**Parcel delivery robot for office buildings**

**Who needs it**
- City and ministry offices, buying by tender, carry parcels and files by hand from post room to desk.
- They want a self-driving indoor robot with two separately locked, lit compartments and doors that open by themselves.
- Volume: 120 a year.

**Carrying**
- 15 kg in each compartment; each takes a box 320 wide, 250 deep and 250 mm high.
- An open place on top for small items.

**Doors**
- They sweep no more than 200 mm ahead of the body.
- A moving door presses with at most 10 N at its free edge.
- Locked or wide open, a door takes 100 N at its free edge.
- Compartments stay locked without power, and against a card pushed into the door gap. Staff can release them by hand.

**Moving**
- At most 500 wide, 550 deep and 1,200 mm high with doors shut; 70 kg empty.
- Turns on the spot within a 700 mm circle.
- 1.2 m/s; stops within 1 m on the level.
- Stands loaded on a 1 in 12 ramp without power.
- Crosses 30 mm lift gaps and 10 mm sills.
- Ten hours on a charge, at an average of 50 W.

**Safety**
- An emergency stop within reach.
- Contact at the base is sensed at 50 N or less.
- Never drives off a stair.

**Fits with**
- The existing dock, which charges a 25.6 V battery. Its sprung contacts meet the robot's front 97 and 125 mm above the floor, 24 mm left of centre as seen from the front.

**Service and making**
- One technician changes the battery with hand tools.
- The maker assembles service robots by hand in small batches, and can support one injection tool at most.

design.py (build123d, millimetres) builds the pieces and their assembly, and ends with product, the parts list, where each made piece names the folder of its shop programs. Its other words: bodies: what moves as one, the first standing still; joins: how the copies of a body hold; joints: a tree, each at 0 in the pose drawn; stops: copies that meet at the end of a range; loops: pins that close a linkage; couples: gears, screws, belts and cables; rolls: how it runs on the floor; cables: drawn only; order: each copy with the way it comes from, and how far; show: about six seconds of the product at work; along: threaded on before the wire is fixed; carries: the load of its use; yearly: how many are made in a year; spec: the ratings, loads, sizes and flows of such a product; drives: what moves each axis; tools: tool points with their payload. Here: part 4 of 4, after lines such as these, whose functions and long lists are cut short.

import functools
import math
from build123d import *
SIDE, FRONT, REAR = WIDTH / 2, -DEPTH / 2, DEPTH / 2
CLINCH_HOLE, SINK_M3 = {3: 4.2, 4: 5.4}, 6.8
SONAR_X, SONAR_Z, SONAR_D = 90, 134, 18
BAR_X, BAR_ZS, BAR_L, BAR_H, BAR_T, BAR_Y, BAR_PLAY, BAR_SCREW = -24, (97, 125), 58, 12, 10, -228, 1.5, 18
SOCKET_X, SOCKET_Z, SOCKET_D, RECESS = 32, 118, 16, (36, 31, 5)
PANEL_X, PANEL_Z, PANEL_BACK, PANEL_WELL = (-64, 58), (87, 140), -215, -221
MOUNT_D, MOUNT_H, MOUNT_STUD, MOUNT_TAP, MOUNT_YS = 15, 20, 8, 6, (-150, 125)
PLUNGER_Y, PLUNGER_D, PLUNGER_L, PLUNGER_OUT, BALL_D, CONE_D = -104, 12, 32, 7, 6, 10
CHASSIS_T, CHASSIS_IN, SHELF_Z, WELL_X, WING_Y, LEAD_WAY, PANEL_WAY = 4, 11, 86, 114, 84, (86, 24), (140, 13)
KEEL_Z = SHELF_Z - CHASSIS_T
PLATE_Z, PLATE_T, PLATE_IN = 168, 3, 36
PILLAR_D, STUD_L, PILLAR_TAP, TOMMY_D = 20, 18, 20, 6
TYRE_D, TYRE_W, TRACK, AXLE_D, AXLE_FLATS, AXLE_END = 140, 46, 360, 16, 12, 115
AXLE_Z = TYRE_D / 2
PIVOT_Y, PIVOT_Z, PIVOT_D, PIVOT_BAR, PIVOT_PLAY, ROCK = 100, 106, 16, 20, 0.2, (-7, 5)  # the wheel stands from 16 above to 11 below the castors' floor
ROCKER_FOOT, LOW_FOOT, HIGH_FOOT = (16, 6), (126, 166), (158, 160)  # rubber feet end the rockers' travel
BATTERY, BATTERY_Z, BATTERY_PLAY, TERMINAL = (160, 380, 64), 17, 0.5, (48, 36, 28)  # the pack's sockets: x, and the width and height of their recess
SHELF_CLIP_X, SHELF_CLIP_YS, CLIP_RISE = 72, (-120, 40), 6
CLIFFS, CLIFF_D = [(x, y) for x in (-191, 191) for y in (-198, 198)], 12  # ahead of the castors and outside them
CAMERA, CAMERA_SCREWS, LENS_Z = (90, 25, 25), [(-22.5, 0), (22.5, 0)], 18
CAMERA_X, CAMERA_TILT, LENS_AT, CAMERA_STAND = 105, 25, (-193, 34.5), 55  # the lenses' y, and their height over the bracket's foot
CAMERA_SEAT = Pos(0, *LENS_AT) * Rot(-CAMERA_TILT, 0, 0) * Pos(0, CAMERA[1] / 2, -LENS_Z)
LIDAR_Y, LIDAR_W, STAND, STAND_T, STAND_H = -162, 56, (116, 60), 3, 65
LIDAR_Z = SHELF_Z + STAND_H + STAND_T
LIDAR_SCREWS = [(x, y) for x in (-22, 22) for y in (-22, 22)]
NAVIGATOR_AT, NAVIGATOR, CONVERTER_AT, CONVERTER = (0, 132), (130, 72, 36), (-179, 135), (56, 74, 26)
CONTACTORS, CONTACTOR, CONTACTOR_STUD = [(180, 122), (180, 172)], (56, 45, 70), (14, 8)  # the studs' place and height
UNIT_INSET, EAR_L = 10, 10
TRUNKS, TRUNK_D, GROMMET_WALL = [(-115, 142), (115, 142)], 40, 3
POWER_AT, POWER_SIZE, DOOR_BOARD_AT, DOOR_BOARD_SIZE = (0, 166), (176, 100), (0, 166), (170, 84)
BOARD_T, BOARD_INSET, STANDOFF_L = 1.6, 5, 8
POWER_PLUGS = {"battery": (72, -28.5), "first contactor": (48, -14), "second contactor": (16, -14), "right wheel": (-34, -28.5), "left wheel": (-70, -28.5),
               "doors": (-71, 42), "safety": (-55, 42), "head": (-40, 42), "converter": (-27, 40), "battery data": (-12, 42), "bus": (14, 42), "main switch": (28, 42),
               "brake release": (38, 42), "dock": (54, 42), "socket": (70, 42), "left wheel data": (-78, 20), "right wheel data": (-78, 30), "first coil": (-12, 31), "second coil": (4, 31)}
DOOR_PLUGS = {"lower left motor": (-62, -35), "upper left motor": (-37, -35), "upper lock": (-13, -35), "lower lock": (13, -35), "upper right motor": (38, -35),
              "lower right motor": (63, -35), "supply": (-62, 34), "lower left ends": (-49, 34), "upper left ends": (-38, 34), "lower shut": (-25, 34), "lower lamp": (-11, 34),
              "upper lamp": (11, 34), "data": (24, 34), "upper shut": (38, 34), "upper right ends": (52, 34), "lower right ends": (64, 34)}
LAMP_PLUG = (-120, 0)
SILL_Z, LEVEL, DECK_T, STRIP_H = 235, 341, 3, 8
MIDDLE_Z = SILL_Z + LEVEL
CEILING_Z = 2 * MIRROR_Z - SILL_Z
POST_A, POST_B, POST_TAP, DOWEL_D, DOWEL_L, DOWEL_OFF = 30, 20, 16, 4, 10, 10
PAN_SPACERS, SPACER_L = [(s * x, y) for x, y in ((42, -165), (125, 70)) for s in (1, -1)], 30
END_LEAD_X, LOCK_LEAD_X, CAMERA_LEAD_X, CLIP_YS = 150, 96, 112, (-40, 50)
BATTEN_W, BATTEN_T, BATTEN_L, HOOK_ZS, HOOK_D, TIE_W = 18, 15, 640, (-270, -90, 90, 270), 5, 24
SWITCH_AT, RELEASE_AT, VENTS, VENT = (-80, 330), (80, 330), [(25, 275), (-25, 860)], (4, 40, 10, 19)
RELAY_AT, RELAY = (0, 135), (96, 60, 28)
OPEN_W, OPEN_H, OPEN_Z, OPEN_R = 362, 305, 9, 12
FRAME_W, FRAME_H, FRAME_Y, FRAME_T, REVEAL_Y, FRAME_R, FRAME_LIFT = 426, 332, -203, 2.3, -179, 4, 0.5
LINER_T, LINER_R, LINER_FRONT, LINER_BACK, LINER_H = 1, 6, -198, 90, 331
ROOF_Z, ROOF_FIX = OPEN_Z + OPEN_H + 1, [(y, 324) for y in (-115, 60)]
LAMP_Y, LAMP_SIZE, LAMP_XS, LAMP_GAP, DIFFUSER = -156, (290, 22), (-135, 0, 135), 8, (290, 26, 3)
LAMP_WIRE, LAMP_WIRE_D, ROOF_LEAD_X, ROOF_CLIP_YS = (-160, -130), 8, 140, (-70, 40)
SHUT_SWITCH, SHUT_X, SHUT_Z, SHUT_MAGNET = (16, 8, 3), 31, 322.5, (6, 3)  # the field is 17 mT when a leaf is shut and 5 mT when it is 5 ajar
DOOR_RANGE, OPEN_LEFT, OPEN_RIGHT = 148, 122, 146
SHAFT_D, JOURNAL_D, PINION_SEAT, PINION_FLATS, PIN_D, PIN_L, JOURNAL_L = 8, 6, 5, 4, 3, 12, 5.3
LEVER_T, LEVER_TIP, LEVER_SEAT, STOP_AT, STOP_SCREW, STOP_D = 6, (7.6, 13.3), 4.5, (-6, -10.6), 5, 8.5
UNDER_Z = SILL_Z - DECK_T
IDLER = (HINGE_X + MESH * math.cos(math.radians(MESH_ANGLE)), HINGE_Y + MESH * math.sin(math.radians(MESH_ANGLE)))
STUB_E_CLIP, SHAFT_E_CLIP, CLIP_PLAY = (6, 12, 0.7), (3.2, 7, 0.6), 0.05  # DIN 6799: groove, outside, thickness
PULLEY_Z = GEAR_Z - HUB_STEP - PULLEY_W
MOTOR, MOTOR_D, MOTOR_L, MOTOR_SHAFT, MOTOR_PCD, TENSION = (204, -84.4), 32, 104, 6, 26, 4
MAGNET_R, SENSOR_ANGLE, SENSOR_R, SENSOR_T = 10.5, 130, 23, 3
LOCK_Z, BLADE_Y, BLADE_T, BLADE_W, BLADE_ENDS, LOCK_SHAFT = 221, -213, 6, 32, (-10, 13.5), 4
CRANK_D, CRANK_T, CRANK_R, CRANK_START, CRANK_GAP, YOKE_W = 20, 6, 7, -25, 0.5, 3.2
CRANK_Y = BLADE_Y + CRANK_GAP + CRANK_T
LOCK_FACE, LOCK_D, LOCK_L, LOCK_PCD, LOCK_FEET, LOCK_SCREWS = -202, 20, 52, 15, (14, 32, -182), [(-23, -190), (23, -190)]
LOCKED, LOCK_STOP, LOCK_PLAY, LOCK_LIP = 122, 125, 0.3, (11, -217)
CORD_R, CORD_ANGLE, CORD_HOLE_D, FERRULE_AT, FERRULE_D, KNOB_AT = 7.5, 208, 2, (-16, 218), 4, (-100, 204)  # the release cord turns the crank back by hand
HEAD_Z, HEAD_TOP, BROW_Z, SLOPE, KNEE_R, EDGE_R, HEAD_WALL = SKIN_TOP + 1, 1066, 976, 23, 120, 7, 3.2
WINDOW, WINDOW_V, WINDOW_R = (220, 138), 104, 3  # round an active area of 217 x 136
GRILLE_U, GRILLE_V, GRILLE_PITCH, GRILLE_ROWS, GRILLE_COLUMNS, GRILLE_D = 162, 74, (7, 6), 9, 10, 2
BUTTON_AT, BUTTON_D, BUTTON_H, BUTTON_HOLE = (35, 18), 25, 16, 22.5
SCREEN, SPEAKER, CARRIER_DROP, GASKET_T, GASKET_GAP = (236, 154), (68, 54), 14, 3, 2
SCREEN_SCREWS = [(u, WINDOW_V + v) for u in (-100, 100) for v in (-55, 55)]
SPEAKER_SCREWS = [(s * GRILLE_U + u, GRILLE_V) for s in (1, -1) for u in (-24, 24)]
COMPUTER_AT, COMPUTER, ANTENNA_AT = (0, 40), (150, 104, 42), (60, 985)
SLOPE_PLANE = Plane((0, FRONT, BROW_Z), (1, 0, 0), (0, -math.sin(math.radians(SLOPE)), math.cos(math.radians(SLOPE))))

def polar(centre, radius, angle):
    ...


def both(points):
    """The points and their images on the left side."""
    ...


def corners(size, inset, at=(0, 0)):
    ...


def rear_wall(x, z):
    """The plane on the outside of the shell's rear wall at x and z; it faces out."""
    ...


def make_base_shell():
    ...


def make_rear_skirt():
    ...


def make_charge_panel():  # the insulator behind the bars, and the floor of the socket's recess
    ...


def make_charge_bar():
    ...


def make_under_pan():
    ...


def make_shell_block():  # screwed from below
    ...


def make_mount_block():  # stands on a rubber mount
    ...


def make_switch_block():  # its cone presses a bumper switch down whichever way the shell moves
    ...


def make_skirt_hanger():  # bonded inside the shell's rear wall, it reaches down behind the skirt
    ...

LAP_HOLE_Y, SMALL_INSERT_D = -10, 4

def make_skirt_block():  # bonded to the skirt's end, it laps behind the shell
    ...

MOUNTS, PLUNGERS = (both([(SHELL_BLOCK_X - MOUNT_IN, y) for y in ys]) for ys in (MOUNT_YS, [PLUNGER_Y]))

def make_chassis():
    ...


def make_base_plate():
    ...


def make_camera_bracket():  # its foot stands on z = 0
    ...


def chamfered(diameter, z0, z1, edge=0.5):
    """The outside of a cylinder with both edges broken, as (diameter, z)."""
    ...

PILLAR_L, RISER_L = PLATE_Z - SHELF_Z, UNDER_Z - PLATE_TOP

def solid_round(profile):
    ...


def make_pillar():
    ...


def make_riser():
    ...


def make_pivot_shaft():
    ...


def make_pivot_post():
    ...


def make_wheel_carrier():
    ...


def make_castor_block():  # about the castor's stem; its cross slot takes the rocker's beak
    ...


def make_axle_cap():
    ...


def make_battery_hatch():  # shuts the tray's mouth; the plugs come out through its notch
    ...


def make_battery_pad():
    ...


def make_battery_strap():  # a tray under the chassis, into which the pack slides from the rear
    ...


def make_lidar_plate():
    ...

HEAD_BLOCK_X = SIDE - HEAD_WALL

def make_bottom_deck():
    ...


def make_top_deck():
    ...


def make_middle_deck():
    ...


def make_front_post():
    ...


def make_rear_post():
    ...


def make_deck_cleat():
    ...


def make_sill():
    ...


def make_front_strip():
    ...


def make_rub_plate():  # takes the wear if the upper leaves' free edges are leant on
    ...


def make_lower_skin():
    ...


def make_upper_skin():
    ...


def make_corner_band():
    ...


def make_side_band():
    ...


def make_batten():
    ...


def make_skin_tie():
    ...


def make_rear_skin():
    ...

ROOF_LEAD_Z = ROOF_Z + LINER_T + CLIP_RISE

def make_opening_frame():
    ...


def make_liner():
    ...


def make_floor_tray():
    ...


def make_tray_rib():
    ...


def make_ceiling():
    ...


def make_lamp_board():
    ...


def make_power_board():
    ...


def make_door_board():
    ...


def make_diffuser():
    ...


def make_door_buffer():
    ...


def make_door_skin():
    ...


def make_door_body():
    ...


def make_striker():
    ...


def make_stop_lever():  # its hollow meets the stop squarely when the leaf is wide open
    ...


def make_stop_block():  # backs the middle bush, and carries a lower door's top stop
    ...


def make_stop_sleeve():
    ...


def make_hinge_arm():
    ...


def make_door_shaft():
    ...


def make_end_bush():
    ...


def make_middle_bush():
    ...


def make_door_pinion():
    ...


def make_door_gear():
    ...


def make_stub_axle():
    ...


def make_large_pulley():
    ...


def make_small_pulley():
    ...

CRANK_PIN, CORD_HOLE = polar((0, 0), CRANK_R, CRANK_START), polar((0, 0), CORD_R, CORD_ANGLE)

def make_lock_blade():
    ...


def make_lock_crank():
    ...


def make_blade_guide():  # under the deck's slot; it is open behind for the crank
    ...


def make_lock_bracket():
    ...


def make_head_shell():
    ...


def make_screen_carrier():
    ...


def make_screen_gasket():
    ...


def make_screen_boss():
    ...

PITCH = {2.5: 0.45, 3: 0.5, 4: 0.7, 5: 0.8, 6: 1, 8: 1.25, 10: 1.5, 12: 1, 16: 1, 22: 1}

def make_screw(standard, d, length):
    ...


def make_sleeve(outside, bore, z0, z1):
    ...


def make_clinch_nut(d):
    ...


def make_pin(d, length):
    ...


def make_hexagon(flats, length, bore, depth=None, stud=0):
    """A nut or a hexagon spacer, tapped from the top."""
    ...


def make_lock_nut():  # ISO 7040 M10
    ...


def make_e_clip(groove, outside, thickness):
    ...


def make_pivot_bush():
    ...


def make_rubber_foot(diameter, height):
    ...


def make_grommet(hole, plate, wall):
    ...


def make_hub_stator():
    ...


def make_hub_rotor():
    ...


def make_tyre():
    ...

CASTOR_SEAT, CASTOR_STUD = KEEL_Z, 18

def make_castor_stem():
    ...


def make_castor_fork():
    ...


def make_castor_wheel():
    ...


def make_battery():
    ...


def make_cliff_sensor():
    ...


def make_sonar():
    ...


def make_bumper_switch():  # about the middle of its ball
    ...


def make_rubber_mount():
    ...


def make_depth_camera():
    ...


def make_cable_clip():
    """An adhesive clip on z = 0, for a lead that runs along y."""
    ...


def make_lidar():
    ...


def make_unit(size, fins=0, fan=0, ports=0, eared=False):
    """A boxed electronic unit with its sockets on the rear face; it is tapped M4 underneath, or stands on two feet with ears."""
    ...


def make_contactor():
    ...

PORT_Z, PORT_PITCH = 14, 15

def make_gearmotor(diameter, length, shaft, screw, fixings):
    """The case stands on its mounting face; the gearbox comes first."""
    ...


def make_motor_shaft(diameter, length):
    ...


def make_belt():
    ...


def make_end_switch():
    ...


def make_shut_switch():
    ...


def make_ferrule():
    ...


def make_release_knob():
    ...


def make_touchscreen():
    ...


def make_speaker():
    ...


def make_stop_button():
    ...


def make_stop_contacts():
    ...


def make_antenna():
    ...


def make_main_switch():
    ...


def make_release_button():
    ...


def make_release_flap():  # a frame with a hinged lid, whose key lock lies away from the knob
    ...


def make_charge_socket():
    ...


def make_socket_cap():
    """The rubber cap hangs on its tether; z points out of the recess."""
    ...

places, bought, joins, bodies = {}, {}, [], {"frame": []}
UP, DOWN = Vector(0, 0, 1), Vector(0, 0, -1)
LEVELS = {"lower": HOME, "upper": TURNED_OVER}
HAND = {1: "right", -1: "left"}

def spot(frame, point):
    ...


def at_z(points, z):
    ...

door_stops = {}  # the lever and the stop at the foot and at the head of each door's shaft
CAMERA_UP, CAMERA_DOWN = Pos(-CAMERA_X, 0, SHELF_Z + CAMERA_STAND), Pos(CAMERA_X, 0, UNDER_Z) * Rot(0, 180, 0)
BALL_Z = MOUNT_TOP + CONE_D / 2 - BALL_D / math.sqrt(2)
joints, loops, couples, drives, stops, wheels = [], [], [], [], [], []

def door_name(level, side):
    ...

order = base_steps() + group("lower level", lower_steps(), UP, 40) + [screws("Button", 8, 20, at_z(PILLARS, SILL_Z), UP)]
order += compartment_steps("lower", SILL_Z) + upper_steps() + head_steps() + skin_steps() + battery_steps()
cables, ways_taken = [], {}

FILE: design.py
def lead(d, finish, *way):
    """A cable through points, with its corners rounded; a fourth value names the body that carries a point."""
    points, through = [Vector(*p[:3]) for p in way], []
    for k, point in enumerate(points):
        body = way[k][3] if len(way[k]) == 4 else "frame"
        for other, sense in ((k - 1, -1), (k + 1, 1)):
            if 0 <= other < len(points):
                run = points[other] - point
                share = 0.48 if 0 < other < len(points) - 1 else 0.95
                back = min(4.5 * d, share * run.length) * (0 < k < len(points) - 1)
                through.append([body, [round(v, 2) for v in point + run.normalized() * back], [round(v, 3) for v in run.normalized() * sense]])
    cables.append({"d": d, "finish": finish, "through": through})


def trunk(side, *heights):
    """The next free way through the grommets of that side, at the heights; the wheel's lead takes their middle."""
    k = ways_taken[side] = ways_taken.get(side, -1) + 1
    x, y = polar(TRUNKS[side > 0], *((13.5, 30 * k) if k < 12 else (7.5, 60 * k)))
    return [(x, y, z) for z in heights]


def power_plug(name, rise):
    x, y = POWER_PLUGS[name]
    return [(POWER_AT[0] + x, POWER_AT[1] + y, z) for z in (SILL_Z + STANDOFF_L + BOARD_T + 3, rise)]


def door_plug(name, rise):
    x, y = DOOR_PLUGS[name]
    return [(DOOR_BOARD_AT[0] + x, DOOR_BOARD_AT[1] + y, z) for z in (rise, MIDDLE_Z + STANDOFF_L + BOARD_T + 3)]


def port(at, size, z, k, ports, out=22):
    x, y = at[0] + (k - (ports - 1) / 2) * PORT_PITCH, at[1] + size[1] / 2 + 4
    return [(x, y + out, z + PORT_Z), (x, y, z + PORT_Z)]


def wire():
    black, red, grey, blue, yellow = "black rubber", "#b02018 plastic", "grey plastic", "#2a62c0 plastic", "#d8b020 plastic"
    top, over_rocker = CEILING_Z + DECK_T, PLATE_Z - 22
    converter = lambda k: port(CONVERTER_AT, CONVERTER, SILL_Z, k, 2, 20)
    computer = lambda k: port(COMPUTER_AT, COMPUTER, top, k, 8, 26)
    relay = lambda k: [(x, y, CEILING_Z - PORT_Z) for x, y, _ in port(RELAY_AT, RELAY, 0, k, 3, 18)]

    def from_base(x, high):
        """Back past a pivot post, out over the rocker, and up the trunk of that side."""
        return [(x, PIVOT_Y + 36, over_rocker), *trunk(1 if x > 0 else -1, over_rocker, high)]

    def to_board(x, name, rise):
        """Up through the grommets of the base and the bottom deck, and down into a plug of the power board."""
        return from_base(x, SILL_Z + rise) + power_plug(name, SILL_Z + rise)[::-1]

    def navigator(k):
        """Up behind the navigation computer, and into one of its sockets."""
        (x, out, _), (_, y, _) = port(NAVIGATOR_AT, NAVIGATOR, 0, k, 8, 26)
        return [(x, out, MIDDLE_Z - 70), (x, out, MIDDLE_Z - DECK_T - PORT_Z), (x, y, MIDDLE_Z - DECK_T - PORT_Z)]

    def to_navigator(x, k):
        return from_base(x, MIDDLE_Z - 140) + navigator(k)

    y, z = BATTERY[1] / 2 - TERMINAL[1] + 8, BATTERY_Z + BATTERY[2] - TERMINAL[2] / 2
    for d, colour, dx, name, pole in ((5, red, 10.6, "battery", 3.6), (5, black, 3.4, "battery", -3.6), (3, yellow, -10, "battery data", 0)):
        x = TERMINAL[0] + dx
        lead(d, colour, (x, y, z), (x, 210, z), (x, 210, over_rocker), (x + 10, 155, over_rocker), *trunk(1, over_rocker, SILL_Z + 60), *[(u, v + pole, w) for u, v, w in power_plug(name, SILL_Z + 60)[::-1]])
    for (x, y), name, rise in zip(CONTACTORS, ("first", "second"), (SILL_Z + 108, SILL_Z + 120)):
        high, round_trunk = SILL_Z + CONTACTOR[2] + CONTACTOR_STUD[1], (TRUNKS[1][0], y + math.copysign(12, y - TRUNKS[1][1]), rise)
        for s in (1, -1):
            stud = (x + s * CONTACTOR_STUD[0], y - CONTACTOR_STUD[0] / 2)
            lead(5, red, (*stud, high), (*stud, rise + 4 * s), (*round_trunk[:2], rise + 4 * s), *[(u + 5.5 * s, v, w) for u, v, w in power_plug(name + " contactor", rise + 4 * s)[::-1]])
        lead(3, yellow, (x, y + CONTACTOR_STUD[0], high), (x, y + CONTACTOR_STUD[0], rise + 12), (*round_trunk[:2], rise + 12), *power_plug(name + " coil", rise + 12)[::-1])
    for side, rise in ((1, SILL_Z + 88), (-1, SILL_Z + 62)):
        rocker, x, name = f"{HAND[side]} suspension", side * (AXLE_END - 23), f"{HAND[side]} wheel"
        plug = power_plug(name, rise)[::-1]
        lead(7, black, (side * AXLE_END, 0, AXLE_Z, rocker), (x, 0, AXLE_Z, rocker), (x + side * 4, -56, AXLE_Z), (x + side * 4, -62, over_rocker), (side * 70, 20, over_rocker),
             (side * 70, PIVOT_Y + 30, over_rocker), *at_z([TRUNKS[side > 0]], over_rocker), *at_z([TRUNKS[side > 0]], rise), *plug)
        lead(3, yellow, (*plug[0][:2], rise - 32), *power_plug(name + " data", rise - 32)[::-1])
        x, clipped, cliff = side * SHELF_CLIP_X, SHELF_Z + CLIP_RISE, KEEL_Z + 26
        front, rear = (x, -150, clipped), (x, 150, clipped)
        lead(3, grey, front, rear)
        lead(3, grey, rear, (x, 164, clipped), (side * 50, 164, over_rocker), *to_navigator(side * 62, 1 + 5 * (side > 0)))
        for (u, v), splice in zip(CLIFFS[2:], (front, rear)):
            lead(2.5, grey, (side * u, v, cliff), (side * u, v, cliff + 14), (x, v, cliff + 14), (x, (v + splice[1]) / 2, clipped), splice)
        lead(2.5, grey, spot(rear_wall(side * SONAR_X, SONAR_Z).location, (0, 0, -16)), (side * SONAR_X, 200, SONAR_Z), (x, 190, SONAR_Z - 10), (x, 170, clipped), rear)
    socket = lambda frame: [spot(frame * CAMERA_SEAT, (0, CAMERA[1] / 2 + out, LENS_Z)) for out in (0, 16)]
    lead(3.5, blue, *socket(CAMERA_UP), (-CAMERA_X, -125, over_rocker + 12), (-80, -90, over_rocker + 12), *to_navigator(-80, 0))
    lead(3.5, blue, *socket(CAMERA_DOWN), (CAMERA_X, -125, 214), (CAMERA_LEAD_X, -70, UNDER_Z - CLIP_RISE), (CAMERA_LEAD_X, 80, UNDER_Z - CLIP_RISE), (CAMERA_LEAD_X, 105, 212),
         *trunk(1, 212, MIDDLE_Z - 140), *navigator(7))
    gland, splice = BALL_Z - PLUNGER_OUT - PLUNGER_L - 4, (-60, -40, SHELF_Z + CLIP_RISE)
    for x, y in PLUNGERS:
        side = math.copysign(1, x)
        lead(3, yellow, (x, y, gland), (x, y, gland - 12), (x - side * 20, y + 8, gland - 12), (x - side * 34, y + 8, KEEL_Z - 3), (side * 106, y + 8, KEEL_Z - 3),
             (side * 106, -WING_Y + 8, KEEL_Z - 3), (side * 106, -WING_Y + 8, SHELF_Z + 14), (side * 78, -WING_Y + 14, SHELF_Z + 14), splice)
    lead(3, yellow, splice, (-56, 20, splice[2]), (-56, 70, over_rocker), *from_base(-56, CEILING_Z - 110), (0, 200, CEILING_Z - 45), *relay(1))
    lead(3, grey, (-LIDAR_W / 2, LIDAR_Y + 20, LIDAR_Z + 7), (-48, LIDAR_Y + 20, LIDAR_Z + 7), (-48, -110, LIDAR_Z + 7), (-48, -60, over_rocker), *to_navigator(-48, 2))
    for k, z in enumerate(BAR_ZS):
        x = BAR_X + BAR_SCREW
        lead(3, (black, red)[k], (x, PANEL_BACK + 2, z), (x, -120, z), (40 + 4 * k, -20, 126), *to_board(40 + 4 * k, "dock", 40 + 4 * k))
    lead(4, black, (SOCKET_X, PANEL_WELL + 20, SOCKET_Z), (SOCKET_X, -120, SOCKET_Z), (52, -20, 126), *to_board(52, "socket", 50))
    (x, out, _), _ = converter(1)
    lead(4, black, *converter(1)[::-1], (x, out, SILL_Z + 52), *power_plug("converter", SILL_Z + 52)[::-1])
    lead(3, black, *converter(0)[::-1], (x - PORT_PITCH, out, SILL_Z + 150), *navigator(4))
    lead(3, yellow, *power_plug("bus", SILL_Z + 150), *navigator(5))
    lead(4, red, *power_plug("head", SILL_Z + 110), *trunk(1, SILL_Z + 150, top + 30), (60, 130, top + 24), *computer(7))
    lead(4, red, *power_plug("doors", SILL_Z + 100), *trunk(-1, SILL_Z + 140, MIDDLE_Z + 50), *door_plug("supply", MIDDLE_Z + 50))
    lead(4, yellow, *power_plug("safety", SILL_Z + 115), *trunk(-1, SILL_Z + 160, CEILING_Z - 90), (-15, 200, CEILING_Z - 45), *relay(0))
    for name, (x, z) in (("main switch", SWITCH_AT), ("brake release", RELEASE_AT)):
        plug = power_plug(name, z - 45)
        lead(3, black, *plug, (plug[0][0], 182, z), (x, 182, z), (x, REAR - 17, z))
    lead(4, blue, *navigator(3)[::-1], *trunk(-1, MIDDLE_Z - 70, top + 30), (-60, 130, top + 24), *computer(0))
    lead(4, yellow, (*BUTTON_AT, HEAD_TOP - 54), (*BUTTON_AT, 985), *trunk(1, 985, CEILING_Z - 60), (15, 200, CEILING_Z - 45), *relay(2))
    lead(3, grey, *computer(1)[::-1], (-50, 145, top + 38), *trunk(-1, top + 38, MIDDLE_Z + 100), *door_plug("data", MIDDLE_Z + 100))
    back = lambda u, v: spot(SLOPE_PLANE.location, (u, v, -HEAD_WALL - CARRIER_DROP))
    below = lambda u, v: spot(SLOPE_PLANE.location, (u, v, -HEAD_WALL - CARRIER_DROP - 25))
    lead(4, black, back(0, WINDOW_V), below(0, WINDOW_V), (-10, -30, 975), (-10, 130, 975), (-8, 135, top + PORT_Z), *computer(3)[1:])
    for side, k in ((1, 5), (-1, 2)):
        lead(2, grey, back(side * GRILLE_U, GRILLE_V), below(side * GRILLE_U, GRILLE_V), (side * 88, -30, 955), (side * 88, 110, 950), (side * 30, 124, 945), *computer(k))
        lead(1.5, black, (side * (HEAD_BLOCK_X - 3), *ANTENNA_AT), (side * 195, *ANTENNA_AT), (side * 40, 128, 965), *computer(5 + side))
    for level, frame in LEVELS.items():
        lower, clipped = level == "lower", UNDER_Z - CLIP_RISE
        at = lambda *points: [spot(frame, p) for p in points]
        for side in (1, -1):
            hand, name = side if lower else -side, door_name(level, side)
            end = SILL_Z + MOTOR_L
            way = at((side * MOTOR[0], MOTOR[1], end), (side * MOTOR[0], MOTOR[1], end + 25), (side * MOTOR[0], 135, end + 25))
            way += trunk(hand, end + 25, MIDDLE_Z + 35) if lower else []
            lead(3, black, *way, *door_plug(name + " motor", MIDDLE_Z + (35 if lower else 150)))
            shared = trunk(hand, spot(frame, (0, 0, 215))[2], MIDDLE_Z + (62 if lower else 75))
            tail = [(side * x, y, z) for (x, y), z in ((polar(IDLER, SENSOR_R + 4, SENSOR_ANGLE), UNDER_Z - 1.5), (polar(IDLER, SENSOR_R + 18, SENSOR_ANGLE), UNDER_Z - 3))]
            lead(2.5, grey, *at(*tail, (side * END_LEAD_X, -140, clipped), (side * END_LEAD_X, 90, clipped)), *shared, *door_plug(name + " ends", shared[1][2]))
        hand = 1 if lower else -1
        way = trunk(hand, spot(frame, (0, 0, 214))[2], MIDDLE_Z + (45 if lower else 120))
        lead(3, black, *at((0, LOCK_FACE + LOCK_L, LOCK_Z), (0, -110, LOCK_Z), (LOCK_LEAD_X, -75, clipped), (LOCK_LEAD_X, 90, clipped)), *way, *door_plug(level + " lock", way[1][2]))
        x, z = FERRULE_AT
        lead(3, black, *at((x, LOCK_FACE + 10, z), (x, -120, z), (-LOCK_LEAD_X, -75, clipped), (-LOCK_LEAD_X, 80, clipped), (-82, 115, 214), (-82, 190, 208), (*KNOB_AT, 208), (*KNOB_AT, UNDER_Z - 10)))
        nipple = [(*spot(frame, (CORD_HOLE[0], CRANK_Y + y, LOCK_Z + CORD_HOLE[1])), f"{level} lock") for y in (0, 0.7)]
        lead(0.8, "white plastic", *nipple, *at((x, CRANK_Y + 0.7, z), (x, LOCK_FACE - DECK_T, z)))
        deck = SILL_Z if lower else MIDDLE_Z
        lamp, over = deck + ROOF_Z + LINER_T - STANDOFF_L - BOARD_T - 3, deck + ROOF_LEAD_Z
        way = [(LAMP_PLUG[0], LAMP_Y + 6, lamp), (LAMP_PLUG[0], LAMP_WIRE[1], lamp), (*LAMP_WIRE, lamp), (*LAMP_WIRE, over + 2), (-ROOF_LEAD_X, -100, over), (-ROOF_LEAD_X, 112, over)]
        way += trunk(-1, over - 12, MIDDLE_Z + 85) if lower else [(-80, 112, over - 60)]
        lead(2, "white plastic", *way, *door_plug(level + " lamp", MIDDLE_Z + (85 if lower else 200)))
        splice = (ROOF_LEAD_X, -100, over)
        for s in (1, -1):
            lead(1.5, grey, (s * SHUT_X, FRAME_Y + FRAME_T + SHUT_SWITCH[2], deck + SHUT_Z), (s * SHUT_X, -175, over), (ROOF_LEAD_X, -135, over), splice)
        way = trunk(1, over - 12, MIDDLE_Z + 85) if lower else [(80, 112, over - 60)]
        lead(2.5, grey, splice, (ROOF_LEAD_X, 112, over), *way, *door_plug(level + " shut", MIDDLE_Z + (85 if lower else 200)))


wire()


if __name__ == "__main__":
    def copies(name, piece):
        return [place * piece for place in places[name]]

    assembly = Compound(children=[
        *copies("Base shell", make_base_shell()),  # Base shell
        *copies("Rear skirt", make_rear_skirt()),  # Rear skirt
        *copies("Charge panel", make_charge_panel()),  # Charge panel
        *copies("Charge bar", make_charge_bar()),  # Charge bar
        *copies("Under pan", make_under_pan()),  # Under pan
        *copies("Shell block", make_shell_block()),  # Shell block
        *copies("Skirt block", make_skirt_block()),  # Skirt block
        *copies("Chassis", make_chassis()),  # Chassis
        *copies("Base plate", make_base_plate()),  # Base plate
        *copies("Pillar", make_pillar()),  # Pillar
        *copies("Riser", make_riser()),  # Riser
        *copies("Pivot shaft", make_pivot_shaft()),  # Pivot shaft
        *copies("Pivot post", make_pivot_post()),  # Pivot post
        *copies("Castor block", make_castor_block()),  # Castor block
        *copies("Wheel carrier", make_wheel_carrier()),  # Wheel carrier
        *copies("Axle cap", make_axle_cap()),  # Axle cap
        *copies("Battery hatch", make_battery_hatch()),  # Battery hatch
        *copies("Battery pad", make_battery_pad()),  # Battery pad
        *copies("Battery strap", make_battery_strap()),  # Battery strap
        *copies("Lidar plate", make_lidar_plate()),  # Lidar plate
        *copies("Power board", make_power_board()),  # Power board
        *copies("Door board", make_door_board()),  # Door board
        *copies("Lamp board", make_lamp_board()),  # Lamp board
        *copies("Bottom deck", make_bottom_deck()),  # Bottom deck
        *copies("Middle deck", make_middle_deck()),  # Middle deck
        *copies("Top deck", make_top_deck()),  # Top deck
        *copies("Front post", make_front_post()),  # Front post
        *copies("Rear post", make_rear_post()),  # Rear post
        *copies("Deck cleat", make_deck_cleat()),  # Deck cleat
        *copies("Sill", make_sill()),  # Sill
        *copies("Front strip", make_front_strip()),  # Front strip
        *copies("Rub plate", make_rub_plate()),  # Rub plate
        *copies("Lower skin", make_lower_skin()),  # Lower skin
        *copies("Upper skin", make_upper_skin()),  # Upper skin
        *copies("Side band", make_side_band()),  # Side band
        *copies("Corner band", make_corner_band()),  # Corner band
        *copies("Batten", make_batten()),  # Batten
        *copies("Skin tie", make_skin_tie()),  # Skin tie
        *copies("Rear skin", make_rear_skin()),  # Rear skin
        *copies("Opening frame", make_opening_frame()),  # Opening frame
        *copies("Liner", make_liner()),  # Liner
        *copies("Ceiling", make_ceiling()),  # Ceiling
        *copies("Floor tray", make_floor_tray()),  # Floor tray
        *copies("Tray rib", make_tray_rib()),  # Tray rib
        *copies("Diffuser", make_diffuser()),  # Diffuser
        *copies("Door buffer", make_door_buffer()),  # Door buffer
        *copies("Door skin", make_door_skin()),  # Door skin
        *copies("Door body", make_door_body()),  # Door body
        *copies("Hinge arm", make_hinge_arm()),  # Hinge arm
        *copies("Striker", make_striker()),  # Striker
        *copies("Stop lever", make_stop_lever()),  # Stop lever
        *copies("Door shaft", make_door_shaft()),  # Door shaft
        *copies("End bush", make_end_bush()),  # End bush
        *copies("Middle bush", make_middle_bush()),  # Middle bush
        *copies("Door pinion", make_door_pinion()),  # Door pinion
        *copies("Door gear", make_door_gear()),  # Door gear
        *copies("Stub axle", make_stub_axle()),  # Stub axle
        *copies("Large pulley", make_large_pulley()),  # Large pulley
        *copies("Small pulley", make_small_pulley()),  # Small pulley
        *copies("Lock blade", make_lock_blade()),  # Lock blade
        *copies("Lock bracket", make_lock_bracket()),  # Lock bracket
        *copies("Head shell", make_head_shell()),  # Head shell
        *copies("Screen carrier", make_screen_carrier()),  # Screen carrier
        *copies("Screen gasket", make_screen_gasket()),  # Screen gasket
        *copies("Screen boss", make_screen_boss()),  # Screen boss
        *copies("Mount block", make_mount_block()),  # Mount block
        *copies("Switch block", make_switch_block()),  # Switch block
        *copies("Skirt hanger", make_skirt_hanger()),  # Skirt hanger
        *copies("Camera bracket", make_camera_bracket()),  # Camera bracket
        *copies("Lock crank", make_lock_crank()),  # Lock crank
        *copies("Blade guide", make_blade_guide()),  # Blade guide
        *copies("Stop block", make_stop_block()),  # Stop block
        *copies("Stop sleeve", make_stop_sleeve()),  # Stop sleeve
        *copies("Hub motor stator", make_hub_stator()),  # Hub motor stator
        *copies("Hub motor rotor", make_hub_rotor()),  # Hub motor rotor
        *copies("Tyre", make_tyre()),  # Tyre
        *copies("Castor stem", make_castor_stem()),  # Castor stem
        *copies("Castor fork", make_castor_fork()),  # Castor fork
        *copies("Castor wheel", make_castor_wheel()),  # Castor wheel
        *copies("Battery", make_battery()),  # Battery
        *copies("Cable clip", make_cable_clip()),  # Cable clip
        *copies("Lidar", make_lidar()),  # Lidar
        *copies("Depth camera", make_depth_camera()),  # Depth camera
        *copies("Cliff sensor", make_cliff_sensor()),  # Cliff sensor
        *copies("Cliff sensor nut", make_hexagon(17, 4, CLIFF_D)),  # Cliff sensor nut
        *copies("Sonar", make_sonar()),  # Sonar
        *copies("Bumper switch", make_bumper_switch()),  # Bumper switch
        *copies("Bumper switch nut", make_hexagon(17, 4, PLUNGER_D)),  # Bumper switch nut
        *copies("Rubber mount", make_rubber_mount()),  # Rubber mount
        *copies("Navigation computer", make_unit(NAVIGATOR, fins=12, ports=8, eared=True)),  # Navigation computer
        *copies("Converter", make_unit(CONVERTER, fins=6, ports=2, eared=True)),  # Converter
        *copies("Contactor", make_contactor()),  # Contactor
        *copies("Safety relay", make_unit(RELAY, ports=3)),  # Safety relay
        *copies("Panel computer", make_unit(COMPUTER, fan=60, ports=8)),  # Panel computer
        *copies("Door motor", make_gearmotor(MOTOR_D, MOTOR_L, MOTOR_SHAFT, 3, [(0, s * MOTOR_PCD / 2) for s in (1, -1)])),  # Door motor
        *copies("Door motor shaft", make_motor_shaft(MOTOR_SHAFT, SILL_Z - PULLEY_Z)),  # Door motor shaft
        *copies("Lock motor", make_gearmotor(LOCK_D, LOCK_L, LOCK_SHAFT, 2.5, both([(LOCK_PCD / 2, 0)]))),  # Lock motor
        *copies("Lock motor shaft", make_motor_shaft(LOCK_SHAFT, LOCK_FACE - CRANK_Y + CRANK_T)),  # Lock motor shaft
        *copies("Belt", make_belt()),  # Belt
        *copies("End switch", make_end_switch()),  # End switch
        *copies("Shut switch", make_shut_switch()),  # Shut switch
        *copies("Cable ferrule", make_ferrule()),  # Cable ferrule
        *copies("Release knob", make_release_knob()),  # Release knob
        *copies("Touchscreen", make_touchscreen()),  # Touchscreen
        *copies("Speaker", make_speaker()),  # Speaker
        *copies("Stop button", make_stop_button()),  # Stop button
        *copies("Stop contacts", make_stop_contacts()),  # Stop contacts
        *copies("Antenna", make_antenna()),  # Antenna
        *copies("Main switch", make_main_switch()),  # Main switch
        *copies("Brake release button", make_release_button()),  # Brake release button
        *copies("Release flap", make_release_flap()),  # Release flap
        *copies("Charge socket", make_charge_socket()),  # Charge socket
        *copies("Socket cap", make_socket_cap()),  # Socket cap
        *copies("Socket nut", make_hexagon(20, 4, SOCKET_D)),  # Socket nut
        *copies("Grommet", make_grommet(TRUNK_D, DECK_T, GROMMET_WALL)),  # Grommet
        *copies("Lamp grommet", make_grommet(LAMP_WIRE_D, LINER_T, 1.5)),  # Lamp grommet
        *copies("Pan spacer", make_hexagon(7, SPACER_L, 4)),  # Pan spacer
        *copies("Lidar spacer", make_hexagon(7, STAND_H, 4, 10, 4)),  # Lidar spacer
        *copies("Camera spacer", make_hexagon(7, CAMERA_STAND, 4, 10, 4)),  # Camera spacer
        *copies("Board standoff", make_hexagon(5.5, STANDOFF_L, 3, 6, 4)),  # Board standoff
        *copies("Lamp spacer", make_sleeve(6, 3.2, 0, LAMP_GAP)),  # Lamp spacer
        *copies("Castor nut", make_lock_nut()),  # Castor nut
        *copies("Stop nut", make_hexagon(8, 4.7, STOP_SCREW)),  # Stop nut
        *copies("Pivot bush", make_pivot_bush()),  # Pivot bush
        *copies("Pivot washer", make_sleeve(24, 8.4, 0, 2)),  # Pivot washer
        *copies("Rocker foot", make_rubber_foot(*ROCKER_FOOT)),  # Rocker foot
        *copies("Insert M3x4", make_sleeve(SMALL_INSERT_D, 3, -4, 0)),  # Insert M3x4
        *copies("Insert M4x8", make_sleeve(5, 4, -8, 0)),  # Insert M4x8
        *copies("Clinch nut M3", make_clinch_nut(3)),  # Clinch nut M3
        *copies("Clinch nut M4", make_clinch_nut(4)),  # Clinch nut M4
        *copies("Clinch standoff", make_sleeve(CLINCH_HOLE[3], 3, 0, STANDOFF_L)),  # Clinch standoff

        *copies("Arm pin", make_pin(PIN_D, PIN_L)),  # Arm pin
        *copies("Crank pin", make_pin(PIN_D, PIN_L)),  # Crank pin
        *copies("Hook pin", make_pin(HOOK_D, 20)),  # Hook pin
        *copies("Post dowel", make_pin(DOWEL_D, DOWEL_L)),  # Post dowel
        *copies("E-clip", make_e_clip(*STUB_E_CLIP)),  # E-clip
        *copies("Pinion clip", make_e_clip(*SHAFT_E_CLIP)),  # Pinion clip
        *copies("Leaf magnet", solid_round(chamfered(SHUT_MAGNET[0], 0, SHUT_MAGNET[1], 0.2))),  # Leaf magnet
        *copies("Magnet", solid_round(chamfered(4, 0, 2, 0.2))),  # Magnet
        *copies("Button screw M2.5x6", make_screw("ISO7380", 2.5, 6)),  # Button screw M2.5x6
        *copies("Button screw M3x16", make_screw("ISO7380", 3, 16)),  # Button screw M3x16
        *copies("Button screw M3x20", make_screw("ISO7380", 3, 20)),  # Button screw M3x20
        *copies("Button screw M3x5", make_screw("ISO7380", 3, 5)),  # Button screw M3x5
        *copies("Button screw M3x6", make_screw("ISO7380", 3, 6)),  # Button screw M3x6
        *copies("Button screw M3x8", make_screw("ISO7380", 3, 8)),  # Button screw M3x8
        *copies("Button screw M4x10", make_screw("ISO7380", 4, 10)),  # Button screw M4x10
        *copies("Button screw M4x12", make_screw("ISO7380", 4, 12)),  # Button screw M4x12
        *copies("Button screw M4x6", make_screw("ISO7380", 4, 6)),  # Button screw M4x6
        *copies("Button screw M4x8", make_screw("ISO7380", 4, 8)),  # Button screw M4x8
        *copies("Button screw M5x12", make_screw("ISO7380", 5, 12)),  # Button screw M5x12
        *copies("Button screw M6x16", make_screw("ISO7380", 6, 16)),  # Button screw M6x16
        *copies("Button screw M8x20", make_screw("ISO7380", 8, 20)),  # Button screw M8x20
        *copies("Cap screw M5x16", make_screw("ISO4762", 5, 16)),  # Cap screw M5x16
        *copies("Cap screw M5x20", make_screw("ISO4762", 5, 20)),  # Cap screw M5x20
        *copies("Cap screw M5x8", make_screw("ISO4762", 5, 8)),  # Cap screw M5x8
        *copies("Cap screw M6x25", make_screw("ISO4762", 6, 25)),  # Cap screw M6x25
        *copies("Cap screw M6x35", make_screw("ISO4762", 6, 35)),  # Cap screw M6x35
        *copies("Countersunk screw M3x10", make_screw("ISO10642", 3, 10)),  # Countersunk screw M3x10
        *copies("Countersunk screw M3x8", make_screw("ISO10642", 3, 8)),  # Countersunk screw M3x8
        *copies("Set screw M3x6", make_screw("ISO4026", 3, 6)),  # Set screw M3x6
        *copies("Set screw M6x10", make_screw("ISO4026", 6, 10)),  # Set screw M6x10
    ])

WHITE, GREY, BLACK, ALU = "#f1f1f1 plastic", "#58595b plastic", "black paint", "aluminium"
SHEET, BAR, STEEL, FREE = "aluminium 5052-H32", "aluminium 6061-T6", "mild steel S235", "free-cutting steel 11SMnPb30"
MADE = {
    "Base shell": ("ABS", WHITE), "Rear skirt": ("ABS", WHITE), "Charge panel": ("PA12", "#e4e4e4 plastic"),
    "Charge bar": ("brass C260", "#e6e6e6 tin"), "Under pan": ("ABS", WHITE), "Shell block": ("ABS", WHITE),
    "Skirt block": ("ABS", WHITE), "Chassis": (STEEL, BLACK), "Base plate": (STEEL, BLACK),
    "Pillar": (FREE, "zinc steel"), "Riser": (FREE, "blackened steel"), "Pivot shaft": ("steel C45", "blackened steel"),
    "Pivot post": (BAR, ALU), "Castor block": (BAR, ALU), "Wheel carrier": (BAR, ALU),
    "Axle cap": (BAR, ALU), "Battery hatch": (STEEL, BLACK), "Battery pad": ("foam", "black foam"),
    "Battery strap": (STEEL, BLACK), "Lidar plate": (SHEET, ALU), "Power board": ("FR4", "green"),
    "Door board": ("FR4", "green"), "Lamp board": ("FR4", "white"), "Bottom deck": (SHEET, ALU),
    "Middle deck": (STEEL, "zinc steel"), "Top deck": (SHEET, ALU), "Front post": (BAR, ALU),
    "Rear post": (BAR, ALU), "Deck cleat": (BAR, ALU), "Sill": ("ABS", WHITE),
    "Front strip": ("ABS", WHITE), "Rub plate": ("ABS", "#b8b8bc plastic"), "Lower skin": ("ABS", WHITE),
    "Upper skin": ("ABS", WHITE), "Side band": ("ABS", WHITE), "Corner band": ("ABS", WHITE),
    "Batten": ("ABS", WHITE), "Skin tie": ("ABS", WHITE), "Rear skin": ("ABS", WHITE),
    "Opening frame": ("ABS", "#d4d4d6 plastic"), "Liner": ("steel DC01", "white paint"), "Ceiling": ("steel DC01", "white paint"),
    "Floor tray": ("ABS", WHITE), "Tray rib": ("ABS", WHITE), "Diffuser": ("acrylic", "white plastic"),
    "Door buffer": ("rubber EPDM", "#404040 rubber"), "Door skin": ("ABS", GREY), "Door body": ("ABS", GREY),
    "Hinge arm": ("aluminium 6063-T6", "#38383a paint"), "Door shaft": ("steel C45", "blackened steel"), "End bush": ("acetal (POM)", "black plastic"),
    "Middle bush": ("acetal (POM)", "black plastic"), "Door pinion": ("steel C45", "blackened steel"), "Door gear": ("phosphor bronze", "bronze"),
    "Stub axle": ("stainless steel 303", "stainless steel"), "Large pulley": (BAR, ALU), "Small pulley": (BAR, ALU),
    "Lock blade": (BAR, ALU), "Lock bracket": (STEEL, BLACK), "Head shell": ("ABS", WHITE),
    "Screen carrier": (SHEET, ALU), "Screen gasket": ("foam", "black foam"), "Screen boss": ("ABS", WHITE),
    "Striker": ("stainless steel 304", "stainless steel"), "Stop lever": (STEEL, "blackened steel"), "Switch block": ("ABS", WHITE),
    "Skirt hanger": ("PA12", "#e4e4e4 plastic"), "Camera bracket": (STEEL, BLACK), "Lock crank": (BAR, ALU),
    "Blade guide": ("PA12", "#e4e4e4 plastic"), "Stop block": (STEEL, "blackened steel"), "Stop sleeve": (FREE, "blackened steel"),
    "Mount block": ("ABS", WHITE),
}


def tapped(d, points, way, depth, male=False):
    return [{"male": male, "d": d, "pitch": PITCH[d], "from": list(p), "to": list(Vector(p) + Vector(way) * depth)} for p in points]


def unit(name, finish, grams, material="ABS", threads=()):
    return {"bought": name, "finish": finish, "material": material, "grams": grams, "threads": list(threads)}


def boxed(name, finish, grams, size):
    return unit(name, finish, grams, BAR, tapped(4, at_z(corners(size, UNIT_INSET), 0), UP, 9))


HUB_MOTOR = "servo hub motor 140 mm, 20 to 36 V, 150 W 8.5 N m, with driver, encoder, CAN and a spring-applied brake of 4 N m with reduced holding voltage"
CASTOR = "twin-wheel swivel castor 63 mm, M10 stem, 60 kg"
DOOR_MOTOR = "planetary gear motor 32 mm, 24 V 5 W, 1:516, 10 rpm, 1 N m, with an output slip clutch set to 0.95 N m"
LOCK_MOTOR = "spur gear motor 20 mm with encoder, 24 V 2 W, 30 rpm, 0.2 N m, back-drivable"
CLIFF, RELEASE = "time-of-flight floor sensor M12 with nut, 12 V 0.3 W", "Bowden release cable 3 mm with two M4 ferrules and a knob"
STOP, SOCKET = "emergency stop button 22 mm, two NC contacts, 24 V 3 A", "charge socket 16 mm, 3 poles, 30 V 7 A, with nut and tethered cap"
PLUNGER = "ball plunger switch M12 x 1 with nut, positive-opening NC contact, opens at 1.5 mm, 5 mm stroke, 3 N, 24 V 1 A"
HARD_PIN = f"hardened dowel pin ISO 8734 {PIN_D} x {PIN_L}"
ORIGIN = [(0, 0, 0)]
BOUGHT = {
    "Hub motor stator": unit(HUB_MOTOR, "steel", 1900, "steel C45"), "Hub motor rotor": unit(HUB_MOTOR, BLACK, 1500, BAR), "Tyre": unit(HUB_MOTOR, "black rubber", 300, "rubber"),
    "Castor stem": unit(CASTOR, "zinc steel", 60, STEEL, tapped(10, [(0, 0, CASTOR_SEAT)], UP, CASTOR_STUD, True)),
    "Castor fork": unit(CASTOR, BLACK, 170, "zinc"), "Castor wheel": unit(CASTOR, "black rubber", 140, "PA6"),
    "Battery": unit("LiFePO4 battery pack 25.6 V 25 Ah with protection board, gauge, CAN, 60 A fuse and thermistor", "#2a62c0 plastic", 6750),
    "Lidar": unit("2D lidar 20 m, 5 V 2 W, USB", "black plastic", 190, threads=tapped(3, at_z(LIDAR_SCREWS, 0), UP, 7)),
    "Depth camera": unit("stereo depth camera, 87 x 58 deg, 5 V 2 W, USB", "black plastic", 75, BAR, tapped(3, at_z(CAMERA_SCREWS, 0), UP, 6)),
    "Cliff sensor": unit(CLIFF, "black plastic", 10, threads=tapped(CLIFF_D, ORIGIN, UP, 22, True)), "Cliff sensor nut": unit(CLIFF, "black plastic", 1, threads=tapped(CLIFF_D, ORIGIN, UP, 4)),
    "Sonar": unit("snap-in ultrasonic sensor 18 mm, 12 V 0.3 W", WHITE, 10),
    "Bumper switch": unit(PLUNGER, "steel", 22, "brass C360", tapped(PLUNGER_D, [(0, 0, -PLUNGER_OUT)], DOWN, PLUNGER_L, True)),
    "Bumper switch nut": unit(PLUNGER, "steel", 4, "brass C360", tapped(PLUNGER_D, ORIGIN, UP, 4)),
    "Rubber mount": unit(f"rubber-metal mount {MOUNT_D} x {MOUNT_H}, M4 male and female, 40 Shore A, 3 N/mm in shear", "black rubber", 8, "rubber NR",
                         tapped(4, ORIGIN, UP, MOUNT_TAP) + tapped(4, [(0, 0, MOUNT_H)], UP, MOUNT_STUD, True)),
    "Navigation computer": unit("navigation computer with inertial sensor and CAN, 12 V 12 W", BLACK, 550, BAR),
    "Converter": unit("buck-boost DC-DC converter, 18 to 36 V in, 24 V 3 A and 12 V 5 A out", ALU, 260, BAR),
    "Contactor": unit("force-guided DC contactor 60 A with mirror contact, two-winding coil 24 V 4 W to pull in and 1 W to hold", "grey plastic", 300),
    "Safety relay": boxed("two-channel safety relay 24 V 2 W, with two inputs, timed muting of the second, feedback loop, an instant and a 1.2 s delayed output, and an instant output that the first input alone opens", "#d8b020 plastic", 200, RELAY),
    "Panel computer": boxed("panel computer with fan, audio amplifier and Wi-Fi, 24 V 12 W", BLACK, 720, COMPUTER),
    "Door motor": unit(DOOR_MOTOR, "zinc steel", 330, STEEL, tapped(3, [(0, s * MOTOR_PCD / 2, 0) for s in (1, -1)], UP, 6)), "Door motor shaft": unit(DOOR_MOTOR, "steel", 6, "steel C45"),
    "Lock motor": unit(LOCK_MOTOR, "zinc steel", 60, STEEL, tapped(2.5, [(s * LOCK_PCD / 2, 0, 0) for s in (1, -1)], UP, 6)), "Lock motor shaft": unit(LOCK_MOTOR, "steel", 2, "steel C45"),
    "Belt": unit("toothed belt 276-3GT-6, 3 mm pitch", "black rubber", 4, "rubber"),
    "End switch": unit("flange-mount Hall switch 3.3 V", "black plastic", 2),
    "Shut switch": unit("self-adhesive Hall switch 3.3 V, 10 mT", "black plastic", 1),
    "Cable ferrule": unit(RELEASE, "brass", 2, "brass C360", tapped(FERRULE_D, ORIGIN, UP, DECK_T, True)), "Release knob": unit(RELEASE, "#c81420 plastic", 2),
    "Pivot bush": unit("flanged PTFE-lined wrapped bush 16 x 18 x 12", "steel", 6, STEEL), "Pivot washer": unit("wide washer ISO 7093 M8", "zinc steel", 6, STEEL),
    "Touchscreen": unit("10.1 inch capacitive touchscreen 1280 x 800, 12 V 4 W", "#27323f plastic", 520, "glass", tapped(3, [(u, v - WINDOW_V, 0) for u, v in SCREEN_SCREWS], UP, 6)),
    "Speaker": unit("boxed loudspeaker 4 ohm 10 W", "black plastic", 80, threads=tapped(3, [(u - GRILLE_U, 0, 0) for u, _ in SPEAKER_SCREWS[:2]], UP, 6)),
    "Stop button": unit(STOP, "#c81420 plastic", 20, threads=tapped(22, ORIGIN, DOWN, 20, True)),
    "Stop contacts": unit(STOP, "black plastic", 35, threads=tapped(22, [(0, 0, -HEAD_WALL)], DOWN, 17)),
    "Antenna": unit("adhesive Wi-Fi antenna", "black plastic", 4),
    "Release flap": unit("clip-in service flap 60 x 60 with frame, hinged lid and key lock", WHITE, 40),
    "Main switch": {"bought": "SWITCH rocker", "finish": "black plastic"}, "Brake release button": unit("snap-in momentary rocker switch 19 x 13, 24 V 3 A", "#d8b020 plastic", 4),
    "Charge socket": unit(SOCKET, "black plastic", 18, threads=tapped(16, ORIGIN, DOWN, 20, True)), "Socket cap": unit(SOCKET, "black rubber", 5, "rubber"),
    "Socket nut": unit(SOCKET, "black plastic", 2, threads=tapped(16, ORIGIN, UP, 4)),
    "Grommet": unit(f"cable grommet {TRUNK_D} x {TRUNK_D - 2 * GROMMET_WALL} for {DECK_T} mm plate", "black rubber", 5, "rubber"),
    "Lamp grommet": unit("cable grommet 8 x 5 for 1 mm sheet", "white rubber", 0.3, "rubber"),
    "Cable clip": unit("adhesive cable clip 14 x 14, for 2 to 6 mm", "black plastic", 0.6, "PA6"),
    "Pan spacer": unit("hexagon spacer M4 x 30", "zinc steel", 9, STEEL, tapped(4, ORIGIN, UP, SPACER_L)),
    "Lidar spacer": unit("hexagon standoff M4 x 65, male and female", "zinc steel", 21, STEEL, tapped(4, ORIGIN, DOWN, 4, True) + tapped(4, [(0, 0, STAND_H)], DOWN, 10)),
    "Camera spacer": unit("hexagon standoff M4 x 55, male and female", "blackened steel", 18, STEEL, tapped(4, ORIGIN, DOWN, 4, True) + tapped(4, [(0, 0, CAMERA_STAND)], DOWN, 10)),
    "Board standoff": unit("hexagon standoff M3 x 8, male and female", "brass", 2, "brass C360", tapped(3, ORIGIN, DOWN, 4, True) + tapped(3, [(0, 0, STANDOFF_L)], DOWN, 6)),
    "Arm pin": unit(HARD_PIN, "steel", 0.7, "bearing steel 100Cr6"), "Crank pin": unit(HARD_PIN, "steel", 0.7, "bearing steel 100Cr6"),
    "Lamp spacer": unit("nylon spacer 6 x 3.2 x 8", "white plastic", 0.2, "PA6"),
}
bought.update({"Castor nut": "ISO7040 M10", "Insert M3x4": "INSERT M3x4", "Insert M4x8": "INSERT M4x8", "Clinch nut M3": "CLINCH M3", "Clinch nut M4": "CLINCH M4", "Clinch standoff": "STANDOFF M3x8",
               "Hook pin": "ISO2338 5x20", "E-clip": "DIN6799 6", "Magnet": "MAGNET 4x2", "Leaf magnet": "MAGNET 6x3",
               "Post dowel": "ISO2338 4x10", "Pinion clip": "DIN6799 3.2", "Stop nut": "ISO4032 M5", "Rocker foot": "FOOT 16x6"})
pieces = {name: {"folder": name.lower().replace(" ", "_"), "material": material, "finish": finish} for name, (material, finish) in MADE.items()}
pieces |= BOUGHT | {name: {"bought": size} for name, size in bought.items()}
pieces["Base shell"]["inside"] = BLACK  # sprayed, against stray echoes of the lidar
pieces["Riser"]["threads"] = tapped(8, [(0, 0, -2.5)], DOWN, STUD_L - 2.5, True)
pieces["Pillar"]["threads"] = tapped(8, ORIGIN, UP, PILLAR_TAP) + tapped(8, [(0, 0, PILLAR_L)], DOWN, PILLAR_TAP)

SHUT = {f"{level} {HAND[side]} door": -(OPEN_RIGHT if side > 0 else OPEN_LEFT) for level in LEVELS for side in (1, -1)}
stops += [{"joint": door, "at": DOOR_RANGE + SHUT[door], "between": pair} for (door, _), pair in door_stops.items()]
LOCKS = [f"{level} lock" for level in LEVELS]
SWIVELS = [joint["name"] for joint in joints if joint["name"].endswith("swivel")]
PAYLOAD_KG = 15

product = {
    "name": "Office parcel delivery robot",
    "yearly": 120,
    "pieces": pieces,
    "bodies": bodies,
    "joins": joins,
    "joints": joints,
    "stops": stops,
    "loops": loops,
    "couples": couples,
    "drives": drives,
    "rolls": {"along": [0, -1, 0], "wheels": wheels},
    "tools": [{"on": f"Floor tray-{k + 1}", "at": [0, -30, z + OPEN_Z], "payload_kg": PAYLOAD_KG} for k, z in enumerate((SILL_Z, MIDDLE_Z))],
    "carries": [{"on": [f"Floor tray-{k}"], "newtons": 10 * PAYLOAD_KG} for k in (1, 2)],
    "cables": cables,
    "order": order,
    "show": [{"light": True, "seconds": 0.4}, {"move": SHUT, "seconds": 1.6}, {"move": dict.fromkeys(LOCKS, LOCKED), "seconds": 0.3},
             {"move": {"roll": 80, **dict.fromkeys(SWIVELS, 180)}, "seconds": 0.5}, {"move": {"roll": 600}, "seconds": 1.3},
             {"move": dict.fromkeys(LOCKS, 0), "seconds": 0.3}, {"move": dict.fromkeys(SHUT, 0), "seconds": 1.6}],
    "spec": {"grams": 63600,
             "size": [None, None, HEAD_TOP + BUTTON_H], "volts": 25.6, "watts": 50, "run_hours": 10},
}
